We need a hand-held underwater gripper for jellyfish. The marine biologists we work with want to catch a live animal in a tank or on a shallow dive, hold it for a few minutes and let it go unharmed. Nets and ordinary grippers tear the bells. The animals are 40 to 100 mm across and nearly weightless in water, so allow for a net load of 20 g. Nothing that touches them should press harder than 1 kPa. It should close in about 3 seconds, and open by itself when the operator vents the supply.

The operator already has a water supply: up to 41 kPa over the surrounding sea, with a relief valve at 45 kPa and a vent valve, ending in a standard male Luer lock (ISO 80369-7). Please fit that. The gripper goes on its own short handle with at least 150 mm free for a gloved hand. It should weigh under 200 g dry and lie, open and ready, in our 500 x 300 x 300 mm case. It lives in salt water and gets rinsed afterwards. It must be easy to fill without trapping air.

We'd build about 20 a year. It's a mid-priced lab instrument: gentleness comes before cost, but there's no money for big tooling. The parts that touch the animal will wear, so I want at least 80 catches out of them, and the lab must be able to change one damaged part without replacing the whole set. How it's made and who makes it is up to you.

The designer's answer:

**How little force is allowed**

The limit of 1 kPa decides most things. On a contact patch of 9 x 9 mm it allows 0.08 N. The load is 20 g, or 0.2 N, so several contacts have to share it, and none may pinch. I want a cage that closes under the animal.

Motor-driven, jointed fingers are the first option. A small servo of 0.1 N m on a finger 115 mm long pushes with 0.9 N, about 11 kPa on that patch, so gentleness would depend on a force control that must never fail. Soft fingers driven by the operator's water limit their own force. Deep bellows are still too strong: a 10 x 10 mm chamber acting 5 mm from its backing gives 0.041 N/mm² x 100 mm² x 5 mm = 20 N mm, or 0.18 N at the tip and 2 kPa. So I take a flat rubber strip with a shallow channel. One face is a thin membrane that swells. The gripping face carries a fibre sheet that can't stretch. The strip then curls towards the sheet.

I estimate that the channel swells to 22 mm² and, after what stretching the rubber takes, works on a lever of some 2.2 mm about the sheet. That gives 0.041 x 22 x 2.2 = 2.0 N mm, or 0.017 N at 115 mm, and 2.2 N mm at the relief valve's 45 kPa. Even then contact on a 9 x 9 mm patch stays under 1 kPa from about 27 mm below the root clamp outward, and above that the finger leans away from the catch.

**Six fingers round a 78 x 45 palm**

The palm is an oblong box with one finger on each end and two on each long side, 44 mm apart. With an even curl of 140°, the end fingers stand 44 mm from the centre at their widest and the side fingers 38 mm. Their tips then reach the middle under the catch. With only one finger per side, the corner gaps would be about 52 mm, and a 40 mm animal would swim out. Six fingers bring them down to 38 mm. With the side fingers only 30 mm apart they would still be about 41 mm, just enough for that animal to pass.

Straight fingers would leave the end pair only 78 mm apart when vented, too narrow for a 100 mm bell. I therefore mould a 45° outward bow at R30 into each finger, just below its clamp. The end fingers' gripping faces then open to 225 mm at the tips, and the rubber's own spring returns them there when the supply is vented. All six are alike and hang on one pressure, so they close together. The price is that they can't be moved separately.

The long walls lean in by 15° towards the top. This brings them under two rails that match a water manifold 35 mm wide, and it swings the side fingers further out.

**A finger 2 mm thick, and its wet root**

The finger is 9 mm wide and 136 mm long, with 115 mm free. Its layers are 0.15 mm of fibre sheet, 1 mm of rubber floor, a channel 0.5 x 5 mm, and a 0.35 mm membrane. Body and membrane are Shore 20A silicone, so they cure into one piece. At 120 fingers a year, one two-part mould is enough: the lower half holds the sheet and the bow, and the upper half forms the channel. Membrane and sheet are cut flat.

The root is where such a finger would leak. A silicone tube of 1.8 x 1 mm has to enter a strip thinner than the room its seal needs. I add a pad 1.5 mm thick on the gripping side, sunk in a recess of the palm's wall. That makes room for a pocket 2.4 mm high and 8 mm long, with 0.3 mm of adhesive above and below the tube. A dam centres the tube and keeps adhesive out of its mouth. The membrane is cured first and the pocket filled last, because wet adhesive would keep the membrane's bonding coat from curing.

A printed resin holder clamps each root with two M2 screws. Its slot is 1.7 mm high for a 2 mm finger, a squeeze of 15 %. Over the channel it is relieved to 2.2 mm, so that the water can pass. The threads are steel inserts glued into the palm, since fingers will be changed often.

**Sharing the water, and getting the air out**

The manifold is a clear acrylic block of 90 x 35 x 10 mm with one 4.2 mm passage from end to end. Supply enters on the left and a capped bleed port sits on the right, so air flushes straight through, and the polished block shows any bubble. Six ports underneath feed the fingers. Passages printed into the palm would save a part, but nobody could see or easily clean them. At 20 a year, milling from cast sheet suits the block.

The fittings are bought: Luer lock ports with M5 threads and O-rings squeezed 25 %, and 18 gauge blunt needles, on which the finger tubes push. The tubes lie in loops inside the palm. With that slack they can be drawn up, connected in the open, and dropped back as the manifold comes down.

Each finger needs 113 mm x (22 - 2.5) mm² = 2.2 ml to swell, so the supply has to give 13 ml per closing. With the 1 mm bores I estimate nine tenths of the filling in about 2 s.

**Handle with the hose inside**

A hose outside the handle would snag, so the 6 mm supply hose runs inside an aluminium tube of 9.5 mm with a 1 mm wall. It leaves through a side window at a barbed elbow and loops round to the manifold. The tube is 250 mm long. Its socket takes 53 mm and its cap 8 mm, which leaves 189 mm for the hand. The turned cap has a 5.6 mm bore that grips the hose, so a light tug on the line doesn't reach the elbow. A female Luer lock ends the hose.

Two identical printed halves clamp the tube and screw to the manifold. Plastic under a clamp relaxes with time, so a 3 mm stainless pin passes through the tube and is shut in between the halves. The hand can then neither turn nor slide off.

**Putting it together, and changing a finger**

Fingers go on the palm first, then their holders. The tubes are pushed on the needles, the needles lock on the manifold, and four long screws come up through the rails. The handle, with its hose already threaded, goes on next, followed by the outer hoses. To change one finger, the lab undoes the four rail screws, lifts the manifold, unlocks one needle, draws the finger's tube off it and takes out two holder screws.

**Check against the brief**

- Contact under 1 kPa: by estimate yes for the gripping face, beyond 27 mm from the clamp, but missed where a tip pokes end on: even 0.019 N / (9 x 2 mm) = 1.06 kPa at 45 kPa. The square tip must get a thicker, rounded end; then to be tested on a soft dummy.
- Load of 20 g: 0.033 N per finger if all six share. On an arm of 24 mm that is 0.8 N mm. Right at an end finger's tip, 51 mm in from where that finger stands widest, it is 1.7 N mm against 2.0. There is little margin, and with only five sharing there is none. How the load spreads has to be worked out before release; to be tested.
- Animals of 40 to 100 mm: not shown yet; to be tested at both ends. The closed cage is about 88 x 75 mm inside, so a 100 mm bell is held by fingers not fully closed, or folds a little. For a 40 mm one the widest gaps are √(17.5² + 33.5²) = 38 mm at the corners and 35 mm between the two fingers on a long side. That is little margin with so soft an animal; if one slips out, the fingers must be wider.
- Closing in 3 s: estimated at 2 s; to be tested with the real supply. So is a hold of a few minutes and an unharmed release, which no sum here shows.
- Opens when vented: by the moulded bow; to be tested, since air left in a finger floats it upward.
- Supply: met for the Luer lock. I expect membrane damage only above some 55 kPa, over the 45 kPa relief; to be tested.
- Free handle of 150 mm: met, 189 mm.
- Under 200 g: met, about 165 g.
- Case of 500 x 300 x 300 mm: met. The gripper is 417 mm long with its connector, and 228 x 231 mm across the open fingers.
- Salt water: to be tested over time. Silicone, plastics, anodised aluminium and 316 stainless screws suit it, but the bought needles are 304 stainless, which can pit, and the steel pin sits in an aluminium tube. Both make rinsing necessary. If they corrode even so, the needles must be 316 and the pin plastic.
- Filling without air: missed in part. The manifold flushes through, but the finger channels end blind and need more than a few squeezes and vents before use. The filling instructions therefore have the lab draw the air out gently with a syringe half full of water, held nose down on the supply hose's Luer lock, so that water runs back in its place. Whether that clears the channels to their tips has to be tested. If not, each tip needs a vent, which isn't in the model yet.
- 80 catches: not shown. I expect about 100 cycles, which leaves 20 for missed attempts and the squeezes before use. The cycles per catch have to be worked out first; to be tested.
- One part changed alone: met.
- Mid price: not costed; quotes have to be obtained before release.

Two other weak spots remain. The hand cages and doesn't pinch, so it will drop a small hard object. And a hard tug on a finger, a few newtons, may part its root seal, so fingers should be handled by their roots.

design.py (build123d, millimetres) builds the pieces and their assembly, and ends with product, the parts list, where each made piece names the folder of its shop programs. Its other words: bodies: what moves as one, the first standing still; joins: how the copies of a body hold; joints: a tree, each at 0 in the pose drawn; followers: pushed along until they touch; order: each copy with the way it comes from, and how far; show: about six seconds of the product at work; stands: false if it is held, hung or bolted down; mounted: what a wall, door or bench holds; flexes: a piece that bends as the hinge; bends: pressed aside as the other moves; in_place: wound, tied or threaded where it sits; limbs: a latch, tab or flap that bends as part of its piece; yearly: how many are made in a year; spec: the ratings, loads, sizes and flows of such a product; drives: what moves each axis; tools: tool points with their payload.

FILE: design.py
"""Ultragentle six-finger jellyfish gripper: water-driven silicone fingers on a printed palm."""
import math

from build123d import *


# Palm; heights are measured up from its gripping face
PALM_L, PALM_W, PALM_H = 78, 45, 32
PALM_WALL, PALM_EDGE_R, PALM_LEAN = 3, 3, 15
END_WALL_H = 25.5
RAIL_W, RAIL_H = 6, 8
SLOT_PLAY = 0.4  # round a finger's root
EDGE_BREAK = 0.3

# Manifold
MANIFOLD_L, MANIFOLD_W, MANIFOLD_H, MANIFOLD_R = 90, 35, 10, 2
MANIFOLD_Z = PALM_H + RAIL_H
MANIFOLD_TOP = MANIFOLD_Z + MANIFOLD_H
RAIL_SCREW_X, RAIL_SCREW_Y, SPARE_HOLE_X = 42, 15, 33
PASSAGE_D, PASSAGE_H = 4.2, 5.5  # the tap drill of the M5 ports
OUTLETS, OUTLET_PITCH = 6, 12
PORT_THREAD, OUTLET_DEPTH = 6.2, 7.5

# Socket and pole
SOCKET_D, SOCKET_H = 18, 53
SOCKET_GAP = 0.1  # the screws, at 0.1 N m over their lock nuts' running torque, draw the ears flat on each other, so that these bend by 0.05 and no further
SOCKET_REAMER = 9.52  # sizes each pair of halves for the anodised pole; on it, their split faces are lapped to a gap of 0.06 to 0.1
FOOT_W, FOOT_H, FOOT_R, FOOT_PITCH = 28, 3, 3, 20
EAR_W, EAR_T, EAR_FROM, EAR_R = 27, 3, 6, 3
CLAMP_Y, CLAMP_HEIGHTS, CLAMP_SPOT_D = 10, (10, 48), 6.4
WINDOW_D, WINDOW_H = 7, 20.5
POLE_D, POLE_WALL = 9.5, 1
POLE_L = 250  # leaves 189 of bare tube for the operator's hand
POLE_SLOT = 6.5  # lets the elbow in from below
PIN_D, PIN_L, PIN_H, PIN_HOLE = 3, 16, 15, 3.1  # through the pole, shut in between the socket's halves: the hand can't turn or slide off
PIN_GROOVE = 3.4  # the halves close on the pole and stay clear of the pin
CAP_D, CAP_GRIP, CAP_TOP, CAP_PLAY, CAP_CHAMFER = 12, 8, 7, 0.1, 0.3
CAP_BORE, HOSE_TAIL = 5.6, 20  # grips the hose, and keeps the pull of the supply line off the elbow

# Holder
HOLDER_L, HOLDER_W, HOLDER_R = 18, 20.5, 2
HOLDER_FLANGE, HOLDER_CROWN, CROWN_FOOT, CROWN_R = 2.6, 3.8, 12.5, 0.5
HOLE_PITCH_L, HOLE_PITCH_W = 14, 16.5
HOLDER_SCREWS = [(-HOLE_PITCH_L / 2, s * HOLE_PITCH_W / 2) for s in (-1, 1)]  # the lower two holes stay empty
HOLDER_PLAY, HOLDER_SQUEEZE = 0.4, 0.3  # 15 % on the finger's two side walls
RELIEF_W, RELIEF_PLAY = 5.6, 0.2  # clears the membrane beyond the seal, so that the channel stays open
INSERT_D, INSERT_L, GLUE_PLAY = 3.2, 3, 0.2  # M2 threads that bear many changes of finger

# Finger section, from the gripping face outward; lengths are measured along that face from the root's end
FINGER_W, FINGER_L = 9, 136
FIBRE_T, FLOOR_T = 0.15, 1
CHANNEL_W, CHANNEL_H, MEMBRANE_T = 5, 0.5, 0.35
FINGER_T = FIBRE_T + FLOOR_T + CHANNEL_H + MEMBRANE_T
BODY_TOP = FINGER_T - MEMBRANE_T
TIP_WALL = 2
ROOT_OUT = 3  # stands above the holder
HELD_L = ROOT_OUT + HOLDER_L
# Vented, the fingers bow outward and open the hand. All six come alike from one mould, so that one pressure shuts them together;
BOW, BOW_R = 45, 30
BOW_END = HELD_L + BOW_R * math.radians(BOW)

# Root: a pad that keys into the palm's wall, and in it the seal's pocket, a dam that centres the tube, and a well round the tube's mouth
PAD_L, PAD_T = 14.5, 1.5
SEAL_L, DAM_T, WELL_L, TUBE_IN = 8, 1.5, 3.5, 11
FEED_D, FEED_BORE, SEAL_GAP = 1.8, 1, 0.3
FEED_R = 4  # every bend of a feed tube, which kinks at R2.3
POCKET_H = FEED_D + 2 * SEAL_GAP
FEED_H = BODY_TOP - POCKET_H / 2
BEAD_W, BEAD_T, BEAD_TURN = 8, 2.6, 60  # the seal runs on round the tube's first bend

# Seats: wall (degrees about the pole) and place along it; the height of the root's end on the long walls
FINGER_PITCH, SIDE_SEAT_H = 44, 27.5
FINGERS = {
    "Left": (180, 0), "Right": (0, 0),
    "Front left": (-90, -FINGER_PITCH / 2), "Front right": (-90, FINGER_PITCH / 2),
    "Back left": (90, FINGER_PITCH / 2), "Back right": (90, -FINGER_PITCH / 2),
}

# Luer lock fittings to ISO 80369-7; lengths are measured from the back of the male collar
LUER_TIP_D, LUER_TAPER, LUER_TIP = 4, 0.06, 9.6
LUER_THREAD_D, LUER_BORE = 7.8, 2.2
COLLAR_D, COLLAR_L, COLLAR_BACK = 10.5, 7.5, 2
LUER_MOUTH, LUER_DEPTH, LUG_L, HUB_D = 4.6, 7.5, 2, 6.2
FLANGE_AT, FLANGE_END, FLANGE_D, FLANGE_AF = 9.5, 13, 11, 10
KNOB_D, KNOB_FLUTES, FLUTE_R, FLUTE_DEPTH, DISH_D = 10, 8, 4, 0.25, 7.5  # the bleed cap's head
PORT_D, PORT_L, PORT_AF = 5, 4, 9  # M5, with a hexagon behind the collar
RING_CORD, GLAND_D, GLAND_H = 1, 7.4, 0.75  # a port's O-ring is squeezed 25 % on the manifold's milled face
BARB_D, BARB_L, HOSE_GRIP = 4, 6, 4.5
HUB_CONE, HUB_NECK, HUB_END, NECK_D = 12.5, 18, 20, 3
NEEDLE_D, NEEDLE_BORE, NEEDLE_L, NEEDLE_GRIP = 1.27, 1, 6.5, 5  # 18 gauge, thin wall
ELBOW_D, ELBOW_LEG = 5, 4
HOSE_D, HOSE_BORE = 6, 3
COUPLER_AT = (-59, -6, 84)
LINK_SWING = (11, 14)  # how far the hose carries on at each end before it turns: R12, twice the radius at which it kinks

# Screws: thread, head diameter, key, clearance hole
M2, M2_5 = (2, 3.8, 1.5, 2.4), (2.5, 4.5, 2, 2.9)
HOLDER_SCREW_L, RAIL_SCREW_L, FOOT_SCREW_L, CLAMP_SCREW_L = 6, 20, 12, 10
NUT_AF, NUT_H, NUT_COLLAR = 5, 2, 0.75

BASE = (Align.CENTER, Align.CENTER, Align.MIN)
ONWARD = (Align.MIN, Align.CENTER, Align.MIN)
OUTLET_XS = [(k - (OUTLETS - 1) / 2) * OUTLET_PITCH for k in range(OUTLETS)]
# A finger's layers have their origin at the centre of the bow, with x along the tip; ROOT is the root's end, with x into the finger
ROOT = Rot(0, BOW, 0) * Pos(-HELD_L, 0, -BOW_R)


def corners(x, y):
    return [(i * x, j * y) for i in (-1, 1) for j in (-1, 1)]


def wall_y(z):
    """The outside of the palm's long wall at height z."""
    lean = math.radians(PALM_LEAN)
    return PALM_W / 2 - PALM_EDGE_R + PALM_EDGE_R / math.cos(lean) - (z - PALM_EDGE_R) * math.tan(lean)


def seat(name):
    """Where a finger's root ends on its wall: x down the wall, z out of it."""
    wall, along = FINGERS[name]
    out, height, lean = (wall_y(SIDE_SEAT_H), SIDE_SEAT_H, PALM_LEAN) if wall % 180 else (PALM_L / 2, END_WALL_H, 0)
    return Rot(0, 0, wall) * Pos(out, along, height) * Rot(0, 90 - lean, 0)


def holder_place(name):
    return seat(name) * Pos(ROOT_OUT + HOLDER_L / 2, 0, 0)


def finger_place(name):
    return seat(name) * ROOT.inverse()


def station(along, height=0):
    """The point so far along a finger, and so high over its gripping face."""
    on_bow = min(max(along, HELD_L), BOW_END)
    return (Rot(0, math.degrees((BOW_END - on_bow) / BOW_R), 0) * Pos(along - on_bow, 0, height - BOW_R)).position


def strip(width, low, high, start=0, end=FINGER_L):
    """A band along a finger, between two heights over its gripping face."""
    with BuildPart() as band:
        with BuildSketch(Plane.XZ):
            with BuildLine():
                sides = [[(p.X, p.Z) for p in (station(along, height) for along in (start, HELD_L, BOW_END, end))] for height in (low, high)]
                for root, bow_from, bow_to, tip in sides:
                    Line(root, bow_from)
                    RadiusArc(bow_from, bow_to, bow_to[1])
                    Line(bow_to, tip)
                Line(sides[0][0], sides[1][0])
                Line(sides[0][-1], sides[1][-1])
            make_face()
        extrude(amount=width / 2, both=True)
    return band.part


def make_finger_body():
    with BuildPart() as body:
        add(strip(FINGER_W, FIBRE_T, BODY_TOP))
        with Locations(ROOT * Pos(0, 0, -PAD_T)):
            Box(PAD_L, FINGER_W, PAD_T + BODY_TOP, align=ONWARD)
        add(strip(CHANNEL_W, BODY_TOP - CHANNEL_H, FINGER_T, SEAL_L + DAM_T, FINGER_L - TIP_WALL), mode=Mode.SUBTRACT)
        for start, length in ((0, SEAL_L), (SEAL_L + DAM_T, WELL_L)):  # pocket and well
            with Locations(ROOT * Pos(start, 0, BODY_TOP - POCKET_H)):
                Box(length, CHANNEL_W, FINGER_T + POCKET_H, align=ONWARD, mode=Mode.SUBTRACT)
        with BuildSketch(Plane(ROOT * Pos(SEAL_L, 0, FEED_H) * Rot(0, 90, 0))):  # the tube's cradle in the dam
            SlotCenterPoint((-POCKET_H / 2, 0), (0, 0), FEED_D)
        extrude(amount=DAM_T, mode=Mode.SUBTRACT)
    return body.part


def make_membrane():
    return strip(FINGER_W, BODY_TOP, FINGER_T)


def make_fibre_sheet():
    return strip(FINGER_W, 0, FIBRE_T, PAD_L)


def make_root_seal():
    with BuildPart() as seal:
        with Locations((0, 0, -POCKET_H / 2)):
            Box(SEAL_L, CHANNEL_W, POCKET_H, align=ONWARD)
        Box(SEAL_L + DAM_T, FEED_D, POCKET_H / 2, align=ONWARD)
        Cylinder(FEED_D / 2, 2 * TUBE_IN, rotation=(0, 90, 0), mode=Mode.SUBTRACT)
        with BuildSketch(Plane.YZ):
            RectangleRounded(BEAD_W, BEAD_T, 1)
            Circle(FEED_D / 2, mode=Mode.SUBTRACT)
        revolve(axis=Axis((0, 0, -FEED_R), (0, -1, 0)), revolution_arc=BEAD_TURN)
    return seal.part


def make_palm():
    inset = PALM_WALL / math.cos(math.radians(PALM_LEAN))
    rail_inside = MANIFOLD_W / 2 - RAIL_W
    with BuildPart() as palm:
        with BuildSketch(Plane.YZ) as outside:
            Polygon((-wall_y(0), 0), (wall_y(0), 0), (wall_y(PALM_H), PALM_H), (-wall_y(PALM_H), PALM_H), align=None)
            fillet(outside.vertices().group_by(Axis.Y)[0], PALM_EDGE_R)
        extrude(amount=PALM_L / 2, both=True)
        fillet(palm.edges().filter_by(Axis.X, reverse=True).filter_by(lambda e: e.center().Z < PALM_H - 1), 1)
        with BuildSketch(Plane.YZ) as room:
            low, high = wall_y(PALM_WALL) - inset, wall_y(PALM_H) - inset
            Polygon((-low, PALM_WALL), (low, PALM_WALL), (high, PALM_H), (-high, PALM_H), align=None)
        extrude(amount=PALM_L / 2 - PALM_WALL, both=True, mode=Mode.SUBTRACT)

        # the end walls stop short
        with Locations((0, 0, END_WALL_H)):
            Box(2 * PALM_L, 2 * high, PALM_H, align=BASE, mode=Mode.SUBTRACT)

        for name in FINGERS:
            with BuildSketch(Plane(seat(name))):  # slot for the feed tube
                Rectangle(PALM_H, FINGER_W + SLOT_PLAY, align=(Align.MAX, Align.CENTER))
            extrude(amount=-2 * PALM_WALL, mode=Mode.SUBTRACT)
            with BuildSketch(Plane(seat(name))):  # recess for the finger's pad
                Rectangle(PAD_L + SLOT_PLAY / 2, FINGER_W + SLOT_PLAY, align=(Align.MIN, Align.CENTER))
            extrude(amount=-PAD_T, mode=Mode.SUBTRACT)
            with BuildSketch(Plane(holder_place(name))):
                with GridLocations(HOLE_PITCH_L, HOLE_PITCH_W, 2, 2):
                    Circle(M2[0] / 2)
                with Locations(*HOLDER_SCREWS):
                    Circle((INSERT_D + GLUE_PLAY) / 2)
            extrude(amount=-PALM_WALL - 0.5, mode=Mode.SUBTRACT)

        # rails
        with BuildSketch(Plane.XY.offset(PALM_H)):
            with Locations(*[(0, s * (rail_inside + RAIL_W / 2)) for s in (-1, 1)]):
                RectangleRounded(MANIFOLD_L, RAIL_W, MANIFOLD_R)
            with Locations(*corners(RAIL_SCREW_X, RAIL_SCREW_Y), *corners(SPARE_HOLE_X, RAIL_SCREW_Y)):
                Circle(M2[3] / 2, mode=Mode.SUBTRACT)
        extrude(amount=RAIL_H)
    return palm.part


def make_holder():
    with BuildPart() as holder:
        with BuildSketch():
            RectangleRounded(HOLDER_L, HOLDER_W, HOLDER_R)
        extrude(amount=HOLDER_FLANGE)
        fillet(holder.edges().group_by(Axis.Z)[-1], EDGE_BREAK)
        with BuildSketch(Plane.YZ) as crown:
            Rectangle(CROWN_FOOT, HOLDER_CROWN, align=(Align.CENTER, Align.MIN))
            with Locations(*[(s * CROWN_FOOT / 2, HOLDER_CROWN) for s in (-1, 1)]):  # coves that run out into the flanges
                Circle(HOLDER_CROWN - HOLDER_FLANGE, mode=Mode.SUBTRACT)
            fillet(crown.vertices().group_by(Axis.Y)[-1], CROWN_R)
        extrude(amount=HOLDER_L / 2, both=True)
        Box(HOLDER_L, FINGER_W + HOLDER_PLAY, FINGER_T - HOLDER_SQUEEZE, align=BASE, mode=Mode.SUBTRACT)
        with Locations((SEAL_L + DAM_T - ROOT_OUT - HOLDER_L / 2, 0, 0)):
            Box(HOLDER_L, RELIEF_W, FINGER_T + RELIEF_PLAY, align=ONWARD, mode=Mode.SUBTRACT)
        roof = holder.edges().filter_by(Axis.Y).filter_by(lambda e: EDGE_BREAK < e.center().Z < HOLDER_FLANGE - EDGE_BREAK and abs(e.center().Y) < FINGER_W / 2)
        fillet(roof.group_by(Axis.X)[0] + roof.group_by(Axis.X)[-1], EDGE_BREAK)  # kind to the membrane
        with GridLocations(HOLE_PITCH_L, HOLE_PITCH_W, 2, 2):
            Hole(M2[0] / 2)
        with Locations(*HOLDER_SCREWS):
            Hole(M2[3] / 2)
    return holder.part


def make_manifold():
    with BuildPart() as manifold:
        with BuildSketch():
            RectangleRounded(MANIFOLD_L, MANIFOLD_W, MANIFOLD_R)
            with Locations(*corners(RAIL_SCREW_X, RAIL_SCREW_Y), *corners(SPARE_HOLE_X, RAIL_SCREW_Y)):
                Circle(M2[0] / 2, mode=Mode.SUBTRACT)
            with GridLocations(FOOT_PITCH, FOOT_PITCH, 2, 2):
                Circle(M2_5[0] / 2, mode=Mode.SUBTRACT)
        extrude(amount=MANIFOLD_H)
        with Locations((0, 0, PASSAGE_H)):
            Cylinder(PASSAGE_D / 2, MANIFOLD_L, rotation=(0, 90, 0), mode=Mode.SUBTRACT)
        with Locations(*[(s * MANIFOLD_L / 2, 0, PASSAGE_H) for s in (-1, 1)]):
            Cylinder(PORT_D / 2, 2 * PORT_THREAD, rotation=(0, 90, 0), mode=Mode.SUBTRACT)
        with GridLocations(OUTLET_PITCH, 0, OUTLETS, 1):
            Cylinder(PASSAGE_D / 2, OUTLET_DEPTH, align=BASE, mode=Mode.SUBTRACT)
            Cylinder(PORT_D / 2, PORT_THREAD, align=BASE, mode=Mode.SUBTRACT)
    return manifold.part


def make_socket_half():
    with BuildPart() as half:
        Cylinder(SOCKET_D / 2, SOCKET_H, align=BASE)
        fillet(half.edges().group_by(Axis.Z)[-1], 1)
        with BuildSketch():
            RectangleRounded(FOOT_W, FOOT_W, FOOT_R)
            with GridLocations(FOOT_PITCH, FOOT_PITCH, 2, 2):
                Circle(M2_5[3] / 2, mode=Mode.SUBTRACT)
        extrude(amount=FOOT_H)
        with BuildSketch(Plane.YZ):
            with Locations((0, EAR_FROM)):
                RectangleRounded(EAR_W, SOCKET_H - EAR_FROM - 1, EAR_R, align=(Align.CENTER, Align.MIN))
        extrude(amount=EAR_T)
        clamp_screws = [(s * CLAMP_Y, z) for s in (-1, 1) for z in CLAMP_HEIGHTS]
        with BuildSketch(Plane.YZ.offset(EAR_T)):
            with Locations(*clamp_screws):
                Circle(CLAMP_SPOT_D / 2)
        extrude(amount=SOCKET_D, mode=Mode.SUBTRACT)
        with BuildSketch(Plane.YZ):
            with Locations(*clamp_screws):
                Circle(M2_5[3] / 2)
            with Locations((0, WINDOW_H)):
                Circle(WINDOW_D / 2)
        extrude(amount=SOCKET_D, mode=Mode.SUBTRACT)
        with Locations((0, 0, SOCKET_H)):
            CounterSinkHole(POLE_D / 2, POLE_D / 2 + 0.5, counter_sink_angle=90)
        with Locations((0, 0, PIN_H)):
            Cylinder(PIN_GROOVE / 2, PIN_L + 2 * EDGE_BREAK, rotation=(90, 0, 0), mode=Mode.SUBTRACT)
        split(bisect_by=Plane.YZ.offset(SOCKET_GAP / 2))
    return half.part


def make_pole():
    with BuildPart() as pole:
        with BuildSketch():
            Circle(POLE_D / 2)
            Circle(POLE_D / 2 - POLE_WALL, mode=Mode.SUBTRACT)
        extrude(amount=POLE_L)
        with BuildSketch(Plane.YZ):
            SlotCenterToCenter(2 * WINDOW_H, POLE_SLOT, rotation=90)
        extrude(amount=-POLE_D, mode=Mode.SUBTRACT)
        with Locations((0, 0, PIN_H)):
            Cylinder(PIN_HOLE / 2, PIN_L, rotation=(90, 0, 0), mode=Mode.SUBTRACT)
    return pole.part


def make_pole_cap():
    with BuildPart() as cap:
        with Locations((0, 0, -CAP_GRIP)):
            Cylinder(CAP_D / 2, CAP_GRIP + CAP_TOP, align=BASE)
        chamfer(cap.edges().filter_by(GeomType.CIRCLE), CAP_CHAMFER)
        Cylinder((POLE_D + CAP_PLAY) / 2, CAP_GRIP, align=(Align.CENTER, Align.CENTER, Align.MAX), mode=Mode.SUBTRACT)
        chamfer(cap.edges().group_by(Axis.Z)[0].sort_by(SortBy.RADIUS)[0], CAP_CHAMFER)
        Hole(CAP_BORE / 2)
        chamfer(cap.edges().filter_by(GeomType.CIRCLE).group_by(SortBy.RADIUS)[0].sort_by(Axis.Z)[0], CAP_CHAMFER)
    return cap.part


def turned(*outline):
    with BuildPart() as part:
        with BuildSketch(Plane.XZ):
            Polygon(*outline, align=None)
        revolve(axis=Axis.Z)
    return part.part


def taper_r(z):
    return (LUER_TIP_D + (LUER_TIP - z) * LUER_TAPER) / 2


def barb(z, way):
    """A hose barb's outline from its foot at z to its tip."""
    stem, bore = HOSE_BORE / 2, LUER_BORE / 2
    return [(stem, z), (stem, z + way * BARB_L / 2), (BARB_D / 2, z + way * BARB_L / 2), (stem - 0.1, z + way * BARB_L), (bore, z + way * BARB_L)]


def male_luer(*tail):
    collar = COLLAR_D / 2
    return turned(*tail, (LUER_BORE / 2, LUER_TIP), (LUER_TIP_D / 2, LUER_TIP), (taper_r(COLLAR_BACK), COLLAR_BACK),
                  (LUER_THREAD_D / 2, COLLAR_BACK), (LUER_THREAD_D / 2, COLLAR_L), (collar - EDGE_BREAK, COLLAR_L),
                  (collar, COLLAR_L - EDGE_BREAK), (collar, 0.6), (collar - 0.6, 0))


def female_luer(*tail):
    floor = LUER_MOUTH + LUER_DEPTH
    return turned((tail[-1][0], floor), (taper_r(floor), floor), (taper_r(LUER_MOUTH), LUER_MOUTH), (LUER_THREAD_D / 2, LUER_MOUTH),
                  (LUER_THREAD_D / 2, LUER_MOUTH + LUG_L), (HUB_D / 2, LUER_MOUTH + LUG_L), *tail)


def flanged_luer(d, *tail):
    return female_luer((HUB_D / 2, FLANGE_AT), (d / 2, FLANGE_AT), (d / 2, FLANGE_END - EDGE_BREAK), (d / 2 - EDGE_BREAK, FLANGE_END), *tail)


def make_luer_port():
    with BuildPart() as port:
        add(male_luer((GLAND_D / 2, 0), (GLAND_D / 2, GLAND_H), (PORT_D / 2, GLAND_H), (PORT_D / 2, -PORT_L), (LUER_BORE / 2, -PORT_L)))
        with PolarLocations(PORT_AF / 2, 6, start_angle=30):
            Box(COLLAR_D, COLLAR_D, COLLAR_BACK, align=ONWARD, mode=Mode.SUBTRACT)
    return port.part


def make_port_ring():
    with BuildPart() as ring:
        Torus((PORT_D + RING_CORD) / 2, RING_CORD / 2)
    return ring.part


def make_luer_plug():
    with BuildPart() as plug:
        add(male_luer(*barb(0, -1)))
        with PolarLocations(COLLAR_D / 2 + 0.5, 10):  # grip flutes
            Cylinder(0.8, COLLAR_L, align=BASE, mode=Mode.SUBTRACT)
    return plug.part


def make_luer_socket():
    with BuildPart() as socket:
        add(flanged_luer(FLANGE_D, *barb(FLANGE_END, 1)))
        with PolarLocations(FLANGE_AF / 2, 6):  # finger flats
            Box(FLANGE_D, FLANGE_D, 2 * FLANGE_END, align=ONWARD, mode=Mode.SUBTRACT)
    return socket.part


def make_luer_cap():
    with BuildPart() as cap:
        add(flanged_luer(KNOB_D, (DISH_D / 2, FLANGE_END), (DISH_D / 2 - EDGE_BREAK, FLANGE_END - EDGE_BREAK), (0, FLANGE_END - EDGE_BREAK)))
        with PolarLocations(KNOB_D / 2 + FLUTE_R - FLUTE_DEPTH, KNOB_FLUTES):  # grip flutes
            Cylinder(FLUTE_R, FLANGE_END, align=BASE, mode=Mode.SUBTRACT)
    return cap.part


def make_needle():
    tip = HUB_END + NEEDLE_L
    return female_luer((HUB_D / 2, HUB_CONE), (NECK_D / 2, HUB_NECK), (NECK_D / 2, HUB_END), (NEEDLE_D / 2, HUB_END), (NEEDLE_D / 2, tip), (NEEDLE_BORE / 2, tip))


def make_elbow():
    with BuildPart() as elbow:
        Sphere(ELBOW_D / 2)
        with Locations(Rot(0, 0, 0), Rot(0, -90, 0)):
            add(turned((0, 0), (ELBOW_D / 2 - 0.2, 0), (ELBOW_D / 2 - 0.2, ELBOW_LEG), *barb(ELBOW_LEG, 1), (0, ELBOW_LEG + BARB_L)))
        with BuildLine(Plane.XZ) as way:
            FilletPolyline((0, 2 * BARB_L), (0, 0), (-2 * BARB_L, 0), radius=LUER_BORE / 2 + 0.2)
        with BuildSketch(Plane.XY.offset(2 * BARB_L)):
            Circle(LUER_BORE / 2 - 0.1)
        sweep(path=way.line, mode=Mode.SUBTRACT)
    return elbow.part


def hose(d, bore, way):
    with BuildPart() as part:
        for edge in way.order_edges():
            with BuildSketch(Plane(edge @ 0, z_dir=edge % 0)):
                Circle(d / 2)
                Circle(bore / 2, mode=Mode.SUBTRACT)
            sweep(path=edge)
    return part.part


def make_loop_hose():
    start, end = Vector(-MANIFOLD_L / 2 - FLANGE_END, 0, MANIFOLD_Z + PASSAGE_H), Vector(COUPLER_AT)
    turn_in, turn_out = [Vector(end.X - HOSE_GRIP, p.Y, p.Z) for p in (start, end)]
    with BuildPart() as part:
        with BuildLine() as way:
            Line(start, turn_in)
            TangentArc(turn_in, turn_out, tangent=(-1, 0, 0))
            Line(turn_out, end)
        with BuildSketch(Plane(start, z_dir=(-1, 0, 0))):
            Circle(HOSE_D / 2)
            Circle(HOSE_BORE / 2, mode=Mode.SUBTRACT)
        sweep(path=way.wire())
    return part.part


def make_link_hose():
    start, end, onward = Vector(COUPLER_AT) + (FLANGE_END, 0, 0), Vector(-ELBOW_LEG, 0, MANIFOLD_TOP + WINDOW_H), Vector(1, 0, 0)
    turn_in, turn_out = start + onward * HOSE_GRIP, end - onward * HOSE_GRIP
    with BuildLine() as way:
        Line(start, turn_in)
        Bezier(turn_in, turn_in + onward * LINK_SWING[0], turn_out - onward * LINK_SWING[1], turn_out)
        Line(turn_out, end)
    return hose(HOSE_D, HOSE_BORE, way.wire())


def make_supply_hose():
    with BuildPart() as part:
        with BuildSketch():
            Circle(HOSE_D / 2)
            Circle(HOSE_BORE / 2, mode=Mode.SUBTRACT)
        extrude(amount=POLE_L + CAP_TOP + HOSE_TAIL - WINDOW_H - ELBOW_LEG)
    return part.part


def feed_tube(name, outlet, lead, *guides):
    """From a finger's root to its needle, with slack that lies in loops: the end can be drawn 60 above the open palm."""
    root, tip = seat(name) * Pos(0, 0, FEED_H), MANIFOLD_Z - HUB_END - NEEDLE_L
    leg = FEED_R * math.tan(math.radians(BEAD_TURN / 2))
    knee = root * Pos(-leg, 0, 0)
    first = [place.position for place in (root * Pos(TUBE_IN, 0, 0), knee, knee * Rot(0, -BEAD_TURN, 0) * Pos(-leg - lead, 0, 0))]
    with BuildLine() as way:
        FilletPolyline(*first, *guides, (outlet, 0, 2 * PALM_WALL), (outlet, 0, tip + NEEDLE_GRIP), radius=FEED_R)
    return hose(FEED_D, FEED_BORE, way.wire())


def make_end_feed_tube():
    return feed_tube("Right", OUTLET_XS[5], 6, (34, 10, 28), (25, 14, 12), (25, 9, 3), (22, -8, 14), (28, -10, 5))


def make_short_feed_tube():
    return feed_tube("Back right", OUTLET_XS[4], 4, (29, 3, 25), (24, 7, 12), (20, 15, 10), (8, 13, 15), (11, 4, 7))


def make_long_feed_tube():
    return feed_tube("Back left", OUTLET_XS[2], 6, (-13, 7, 14), (-7, -8, 21), (0, -10, 19), (14, -10, 10), (8, -6, 5))


def make_screw(size, length):
    d, head, key = size[:3]
    with BuildPart() as screw:
        Cylinder(head / 2, d, align=BASE)
        chamfer(screw.edges().group_by(Axis.Z)[-1], d / 10)
        Cylinder(d / 2, length, align=(Align.CENTER, Align.CENTER, Align.MAX))
        chamfer(screw.edges().group_by(Axis.Z)[0], d / 10)
        with BuildSketch(Plane.XY.offset(d)):
            RegularPolygon(key / 2, 6, major_radius=False)
        extrude(amount=-0.55 * d, mode=Mode.SUBTRACT)
    return screw.part


def make_insert():
    with BuildPart() as insert:
        Cylinder(INSERT_D / 2, INSERT_L, align=(Align.CENTER, Align.CENTER, Align.MAX))
        chamfer(insert.edges().group_by(Axis.Z)[0], EDGE_BREAK)
        Hole(M2[0] / 2)
    return insert.part


def make_nut():
    with BuildPart() as nut:
        with BuildSketch():
            RegularPolygon(NUT_AF / 2, 6, major_radius=False)
        extrude(amount=NUT_H)
        Cylinder(NUT_AF / 2 - EDGE_BREAK / 2, NUT_H + NUT_COLLAR, align=BASE)
        chamfer(nut.edges().group_by(Axis.Z)[-1], EDGE_BREAK)
        Hole(M2_5[0] / 2)
    return nut.part


def make_pole_pin():
    with BuildPart() as pin:
        Cylinder(PIN_D / 2, PIN_L, align=BASE)
        chamfer(pin.edges().filter_by(GeomType.CIRCLE), EDGE_BREAK)
    return pin.part


# The hand hangs from its pole with the lowest fingertip just on the floor
HAND = Pos(0, 0, -(finger_place("Right") * Pos(station(FINGER_L))).position.Z)
TOP = HAND * Pos(0, 0, MANIFOLD_TOP)
HALF_TURNS = [Rot(0, 0, 0), Rot(0, 0, 180)]
OUTLET_PLACES = [HAND * Pos(x, 0, MANIFOLD_Z) * Rot(180, 0, 0) for x in OUTLET_XS]
INLET, BLEED = [HAND * Pos(s * MANIFOLD_L / 2, 0, MANIFOLD_Z + PASSAGE_H) * Rot(0, s * 90, 0) for s in (-1, 1)]
PORT_PLACES = [*OUTLET_PLACES, INLET, BLEED]
COUPLER = HAND * Pos(*COUPLER_AT) * Rot(0, 90, 0)
SUPPLY = TOP * Pos(0, 0, POLE_L + CAP_TOP + HOSE_TAIL + FLANGE_END) * Rot(180, 0, 0)
INSERT_PLACES = [HAND * holder_place(name) * Pos(x, y, 0) for name in FINGERS for x, y in HOLDER_SCREWS]
CLAMP_PLACES = [TOP * Pos(0, s * CLAMP_Y, z) for z in CLAMP_HEIGHTS for s in (-1, 1)]

if __name__ == "__main__":
    holder, insert, root_seal, socket_half = make_holder(), make_insert(), make_root_seal(), make_socket_half()
    finger_body, membrane, fibre_sheet = make_finger_body(), make_membrane(), make_fibre_sheet()
    luer_port, port_ring, luer_socket, needle, nut = make_luer_port(), make_port_ring(), make_luer_socket(), make_needle(), make_nut()
    end_tube, short_tube, long_tube = make_end_feed_tube(), make_short_feed_tube(), make_long_feed_tube()
    holder_screw, rail_screw = make_screw(M2, HOLDER_SCREW_L), make_screw(M2, RAIL_SCREW_L)
    foot_screw, clamp_screw = make_screw(M2_5, FOOT_SCREW_L), make_screw(M2_5, CLAMP_SCREW_L)
    assembly = Compound(children=[
        HAND * make_palm(),  # Palm-1
        HAND * Pos(0, 0, MANIFOLD_Z) * make_manifold(),  # Manifold-1
        *[TOP * turn * socket_half for turn in HALF_TURNS],  # Socket half
        TOP * make_pole(),  # Pole-1
        TOP * Pos(0, PIN_L / 2, PIN_H) * Rot(90, 0, 0) * make_pole_pin(),  # Pole pin-1
        TOP * Pos(0, 0, POLE_L) * make_pole_cap(),  # Pole cap-1
        *[HAND * holder_place(name) * holder for name in FINGERS],  # Holder
        *[HAND * finger_place(name) * finger_body for name in FINGERS],  # Finger body
        *[HAND * finger_place(name) * membrane for name in FINGERS],  # Membrane
        *[HAND * finger_place(name) * fibre_sheet for name in FINGERS],  # Fibre sheet
        *[HAND * seat(name) * Pos(0, 0, FEED_H) * root_seal for name in FINGERS],  # Root seal
        *[HAND * turn * end_tube for turn in HALF_TURNS],  # End feed tube
        *[HAND * turn * short_tube for turn in HALF_TURNS],  # Short feed tube
        *[HAND * turn * long_tube for turn in HALF_TURNS],  # Long feed tube
        *[place * needle for place in OUTLET_PLACES],  # Needle
        *[place * luer_port for place in PORT_PLACES],  # Luer port
        *[place * Pos(0, 0, GLAND_H / 2) * port_ring for place in PORT_PLACES],  # Port ring
        BLEED * make_luer_cap(),  # Bleed cap-1
        *[place * luer_socket for place in (INLET, COUPLER, SUPPLY)],  # Luer socket
        COUPLER * make_luer_plug(),  # Luer plug-1
        HAND * make_loop_hose(),  # Loop hose-1
        HAND * make_link_hose(),  # Link hose-1
        TOP * Pos(0, 0, WINDOW_H) * make_elbow(),  # Elbow-1
        TOP * Pos(0, 0, WINDOW_H + ELBOW_LEG) * make_supply_hose(),  # Supply hose-1
        *[place * insert for place in INSERT_PLACES],  # Insert
        *[place * Pos(0, 0, HOLDER_FLANGE) * holder_screw for place in INSERT_PLACES],  # Holder screw
        *[HAND * Pos(x, y, PALM_H) * Rot(180, 0, 0) * rail_screw for x, y in corners(RAIL_SCREW_X, RAIL_SCREW_Y)],  # Rail screw
        *[TOP * Pos(x, y, FOOT_H) * foot_screw for x, y in corners(FOOT_PITCH / 2, FOOT_PITCH / 2)],  # Foot screw
        *[place * Pos(-EAR_T, 0, 0) * Rot(0, -90, 0) * clamp_screw for place in CLAMP_PLACES],  # Clamp screw
        *[place * Pos(EAR_T, 0, 0) * Rot(0, 90, 0) * nut for place in CLAMP_PLACES],  # Clamp nut
    ])


def copies(piece, count):
    return [f"{piece}-{k + 1}" for k in range(count)]


def own(piece, name):
    """The copy of a piece that belongs to a finger."""
    return f"{piece}-{list(FINGERS).index(name) + 1}"


def made(piece, material, finish):
    return {piece: {"folder": piece.lower().replace(" ", "_"), "material": material, "finish": finish}}


def point(place):
    return list((HAND * place).position)


def way(place, *direction):
    return list((place * Pos(*direction)).position - place.position)


KNUCKLES = (35, 85)
# Degrees at each, the same for all six: when the tips meet under the catch, and all that a finger can curl (a half turn inward of straight)
GRASP, CURL = (42, 60), (80, 145)
LAYERS = {"body": "Finger body", "membrane": "Membrane", "fibre": "Fibre sheet"}


def knuckle(name, k):
    return {"at": point(finger_place(name) * Pos(station(KNUCKLES[k]))), "axis": way(seat(name), 0, 1, 0)}


def limbs(name):
    """The body flexes at the first knuckle, with its root fast under the holder; each layer's tip curls on beyond the second."""
    first, second, far = station(KNUCKLES[0]).X, station(KNUCKLES[1]).X, FINGER_L
    tip = {"box": [[second, -far, -far], [far, far, far]], **knuckle(name, 1), "range": [0, CURL[1]]}
    # The two thin layers bend at the first knuckle too; their roots stay on their seats (see followers)
    root = {"box": [[-far, -far, -far], [first, far, far]], **knuckle(name, 0), "range": [-CURL[0], 0]}
    return [*[{"name": f"{name.lower()} {layer} tip", "of": own(piece, name), **tip} for layer, piece in LAYERS.items()],
            *[{"name": f"{name.lower()} {layer} root", "of": own(LAYERS[layer], name), **root} for layer in ("membrane", "fibre")]]


def pose(share):
    """One pressure curls the six fingers alike, to a share of the grasp."""
    move = {name.lower(): share * GRASP[0] for name in FINGERS}
    return {**move, **{f"{finger} {layer} tip": share * GRASP[1] for finger in move for layer in LAYERS}}


FEEDS = dict(zip(FINGERS, [("End feed tube-2", 1), ("End feed tube-1", 6), ("Short feed tube-2", 2), ("Long feed tube-2", 4), ("Long feed tube-1", 3), ("Short feed tube-1", 5)]))
GREEN, HOSE = "#62c2a4 rubber", {"material": "silicone", "finish": "#b4b6a2 rubber", "tube": HOSE_D}
FEED = {"bought": f"silicone tube {FEED_D} x {FEED_BORE}, cut to length", "material": "silicone", "finish": "#e8552d rubber", "tube": FEED_D}
UP, DOWN, LEFT, RIGHT, FRONT = [0, 0, 1], [0, 0, -1], [-1, 0, 0], [1, 0, 0], [0, -1, 0]

product = {
    "name": "Ultragentle six-finger jellyfish gripper",
    "yearly": 20,
    "pieces": {
        **made("Palm", "resin", "#b9b0a8 plastic"),
        **made("Manifold", "acrylic", "clear"),
        **made("Socket half", "resin", "clear"),
        **made("Pole", "aluminium 6061-T6", "#1a1a1c anodised"),
        **made("Pole cap", "aluminium 6061-T6", "#1a1a1c anodised"),
        **made("Holder", "resin", "#92969e plastic"),
        **made("Finger body", "silicone", GREEN),
        **made("Membrane", "silicone", GREEN),
        **made("Fibre sheet", "fabric", "#9fdcc6 fabric"),
        "Root seal": {"bought": "silicone adhesive, cured in place", "material": "silicone", "finish": GREEN},
        "End feed tube": FEED, "Short feed tube": FEED, "Long feed tube": FEED,
        "Needle": {"bought": "blunt dispensing needle 18 G thin wall x 1/4 in, Luer lock, stainless 304", "material": "PP", "finish": "#f08a96 plastic"},
        "Luer port": {"bought": "male Luer lock to M5 adapter with hexagon and O-ring groove, white polycarbonate", "material": "PC", "finish": "#e2e0d8 plastic",
                      "threads": [{"male": True, "d": PORT_D, "pitch": 0.8, "from": [0, 0, 0], "to": [0, 0, -PORT_L]}]},
        "Port ring": {"bought": f"ORING {PORT_D}x{RING_CORD}", "material": "rubber EPDM", "finish": "black rubber"},
        "Bleed cap": {"bought": "female Luer lock cap, nylon", "material": "PA6", "finish": "white plastic"},
        "Luer socket": {"bought": "female Luer lock to 3 mm barb", "material": "PP", "finish": "#cfd0c8 plastic"},
        "Luer plug": {"bought": "male Luer lock to 3 mm barb", "material": "PP", "finish": "#c4c6c4 plastic"},
        "Elbow": {"bought": "barbed elbow for 3 mm hose, nylon", "material": "PA6", "finish": "#d8d2a8 plastic"},
        **{piece: {"bought": "silicone hose 6 x 3, cut to length", **HOSE} for piece in ("Loop hose", "Link hose", "Supply hose")},
        "Insert": {"bought": f"threaded insert M2, {INSERT_D} x {INSERT_L}, knurled", "material": "stainless steel 316", "finish": "stainless steel",
                   "threads": [{"male": False, "d": M2[0], "pitch": 0.4, "from": [0, 0, 0], "to": [0, 0, -INSERT_L]}]},
        "Holder screw": {"bought": f"ISO4762 M2x{HOLDER_SCREW_L}", "material": "stainless steel 316", "finish": "stainless steel"},
        "Rail screw": {"bought": f"ISO4762 M2x{RAIL_SCREW_L}", "material": "stainless steel 316", "finish": "stainless steel"},
        "Foot screw": {"bought": f"ISO4762 M2.5x{FOOT_SCREW_L}", "material": "stainless steel 316", "finish": "stainless steel"},
        "Clamp screw": {"bought": f"ISO4762 M2.5x{CLAMP_SCREW_L}", "material": "stainless steel 316", "finish": "stainless steel"},
        "Clamp nut": {"bought": "ISO10511 M2.5", "material": "stainless steel 316", "finish": "stainless steel"},
        "Pole pin": {"bought": f"ISO2338 {PIN_D}x{PIN_L}", "material": "stainless steel 316", "finish": "stainless steel"},
    },
    "bodies": {"hand": ["Palm-1"], **{f"{name.lower()} finger": [own(piece, name) for piece in LAYERS.values()] for name in FINGERS}},
    "joins": [
        *[[insert, "Palm-1", "glue"] for insert in copies("Insert", 12)],
        *[[own("Finger body", name), own("Fibre sheet", name), "overmould"] for name in FINGERS],  # the silicone soaks through the sheet
        *[[own("Finger body", name), own("Membrane", name), "glue"] for name in FINGERS],  # cured into one by a wet coat of the same silicone, 0.03 thick
        *[[own("Finger body", name), own("Root seal", name), "glue"] for name in FINGERS],
        *[[own("Finger body", name), own("Holder", name), "clamp"] for name in FINGERS],
        *[[FEEDS[name][0], own("Root seal", name), "glue"] for name in FINGERS],
        # Each port is run in until its face seats, with epoxy on the thread: that holds 0.3 N m, and a Luer lock takes 0.12
        *[[port, "Manifold-1", "glue"] for port in copies("Luer port", 8)],
        *[[tube, f"Needle-{k}", "press"] for tube, k in FEEDS.values()],
        # Each Luer taper is drawn home and locked by a turn of its lugs in the collar's thread, which is drawn plain
        *[[needle, port, "press"] for needle, port in zip(copies("Needle", 6), copies("Luer port", 6))],
        ["Luer socket-1", "Luer port-7", "press"], ["Bleed cap-1", "Luer port-8", "press"], ["Luer socket-2", "Luer plug-1", "press"],
        # The hoses are stretched over barbs
        ["Loop hose-1", "Luer socket-1", "press"], ["Loop hose-1", "Luer plug-1", "press"],
        ["Link hose-1", "Luer socket-2", "press"], ["Link hose-1", "Elbow-1", "press"],
        ["Supply hose-1", "Luer socket-3", "press"], ["Supply hose-1", "Elbow-1", "press"],
        ["Pole cap-1", "Pole-1", "glue"],
        ["Pole-1", "Socket half-1", "clamp"], ["Pole-1", "Socket half-2", "clamp"],
    ],
    "joints": [{"name": name.lower(), "type": "hinge", "on": "hand", "moves": f"{name.lower()} finger", "flexes": own("Finger body", name),
                **knuckle(name, 0), "range": [0, CURL[0]]} for name in FINGERS],
    "limbs": [limb for name in FINGERS for limb in limbs(name)],
    "followers": [{"joint": root, "between": [root, support], "toward": -1} for name in FINGERS
                  for root, support in ((f"{name.lower()} membrane root", own("Root seal", name)), (f"{name.lower()} fibre root", "Palm-1"))],
    # As the body curls, it bends the two thin layers that lie on it
    "bends": [*[[f"{name.lower()} membrane root", own("Finger body", name)] for name in FINGERS],
              *[[f"{name.lower()} {layer} tip", f"{name.lower()} body tip"] for name in FINGERS for layer in ("membrane", "fibre")]],
    # No electrics in the hand. One water supply, 6.9 to 41.4 kPa over the sea, comes down the pole from a syringe or pump
    # with a 45 kPa relief valve and a vent valve, which stay with the operator. Vented, the rubber opens the fingers.
    # Estimates: the channel swells to 22 mm2, over 2 mm from the fibre sheet, which gives 2 N mm at 41 kPa and 2.2 at 45.
    # A finger takes 2.2 ml. It fills at 1.7 ml/s at first and slower as its pressure rises: nine tenths in 2 s.
    # Each finger is its own actuator, and the six can't be moved apart from each other
    "drives": [{"joint": name.lower(), "by": [own("Root seal", name), own("Finger body", name)], "rated": 0.002, "peak": 0.0022, "speed": 90} for name in FINGERS],
    "tools": [{"on": "Palm-1", "at": point(Pos(0, 0, -20)), "payload_kg": 0.02}],  # the fingers bear this 0.2 N, with 0.8 N mm each, not the palm
    "order": [
        {"put": ["Palm-1"]},
        *[{"put": copies("Insert", 12)[2 * k:2 * k + 2], "from": way(seat(name), 0, 0, 1), "travel": 6} for k, name in enumerate(FINGERS)],
        # The membrane is cured on while the body lies in its mould, and before any adhesive is near, which would keep the wet coat from curing.
        # Out of the mould, the tube is pushed in through the dam, and the pocket is filled from the dam outward by a needle on each side of it
        *[step for name in FINGERS for step in (
            {"group": name, "steps": [
                {"put": [own("Fibre sheet", name)]},
                {"put": [own("Finger body", name)], "from": way(seat(name), 0, 0, 1), "travel": 100},
                {"put": [own("Membrane", name)], "from": way(seat(name), 0, 0, 1), "travel": 100},
                {"put": [FEEDS[name][0]], "in_place": "threaded"},
                {"put": [own("Root seal", name)], "in_place": "poured"}]},
            {"put": [f"@{name}"], "in_place": "threaded"})],  # tube first, through the slot or over the end wall
        *[step for k, name in enumerate(FINGERS) for step in (
            {"put": [f"Holder-{k + 1}"], "from": way(seat(name), 0, 0, 1), "travel": 10},
            {"put": copies("Holder screw", 12)[2 * k:2 * k + 2], "from": way(seat(name), 0, 0, 1), "travel": 10})],
        # The tubes are drawn up out of the palm; there, in the open, each is pushed onto its needle and the hub is locked on its port.
        # The slack falls back into the palm as the manifold comes down
        {"put": copies("Needle", 6), "from": UP, "travel": 80},
        {"group": "manifold", "steps": [
            {"put": ["Manifold-1"]},
            *[step for k, side in enumerate([DOWN] * OUTLETS + [LEFT, RIGHT], 1) for step in (  # along the row, so that the spanner has room
                {"group": f"port {k}", "steps": [{"put": [f"Luer port-{k}"]}, {"put": [f"Port ring-{k}"], "from": [-v for v in side], "travel": 8}]},
                {"put": [f"@port {k}"], "from": side, "travel": 15})]]},
        {"put": ["@manifold"], "from": UP, "travel": 80},
        {"put": copies("Rail screw", 4), "from": DOWN, "travel": 22},
        {"group": "pole", "steps": [
            {"put": ["Pole-1"]},
            # The elbow goes into the hose on the bench, and the hose up the pole; its tail takes cap and inlet in the open
            {"group": "supply", "steps": [{"put": ["Supply hose-1"]}, {"put": ["Elbow-1"], "from": DOWN, "travel": 15}]},
            {"put": ["@supply"], "from": DOWN, "travel": POLE_L + 2 * HOSE_TAIL},
            {"put": ["Pole cap-1"], "from": UP, "travel": 2 * HOSE_TAIL},
            {"put": ["Luer socket-3"], "from": UP, "travel": 15},
            {"put": ["Pole pin-1"], "from": FRONT, "travel": 20},
            {"put": ["Socket half-1"], "from": RIGHT, "travel": 20},
            {"put": ["Socket half-2"], "from": LEFT, "travel": 20},
            {"put": copies("Clamp screw", 4), "from": LEFT, "travel": 15},
            {"put": copies("Clamp nut", 4), "from": RIGHT, "travel": 10}]},
        {"put": ["@pole"], "from": UP, "travel": 20},
        {"put": copies("Foot screw", 4), "from": UP, "travel": 15},
        {"group": "link", "steps": [{"put": ["Link hose-1"]}, {"put": ["Luer socket-2"], "from": LEFT, "travel": 15}]},
        {"put": ["@link"], "from": LEFT, "travel": 20},
        {"group": "loop", "steps": [{"put": ["Loop hose-1"]}, {"put": ["Luer socket-1", "Luer plug-1"], "from": RIGHT, "travel": 15}]},
        {"put": ["@loop"], "from": LEFT, "travel": 20},
        {"put": ["Bleed cap-1"], "from": RIGHT, "travel": 15},
    ],
    "show": [{"move": pose(1), "seconds": 2.5}, {"move": pose(1), "seconds": 1}, {"move": pose(0), "seconds": 2.5}],
    "stands": False,
    "mounted": ["Pole-1"],  # in the operator's hand, under water
    "spec": {
        "grams": 165,
        # A channel ends blind at its finger's tip: the water goes back by the way it came
        "flows": [{"of": "water", "bar": 0.41, "in": list((SUPPLY * Pos(0, 0, LUER_MOUTH + 1)).position), "bore": 0.3,
                   "out": point(finger_place(name) * Pos(station(FINGER_L - TIP_WALL - 1, BODY_TOP - CHANNEL_H / 2)))} for name in FINGERS],
    },
}
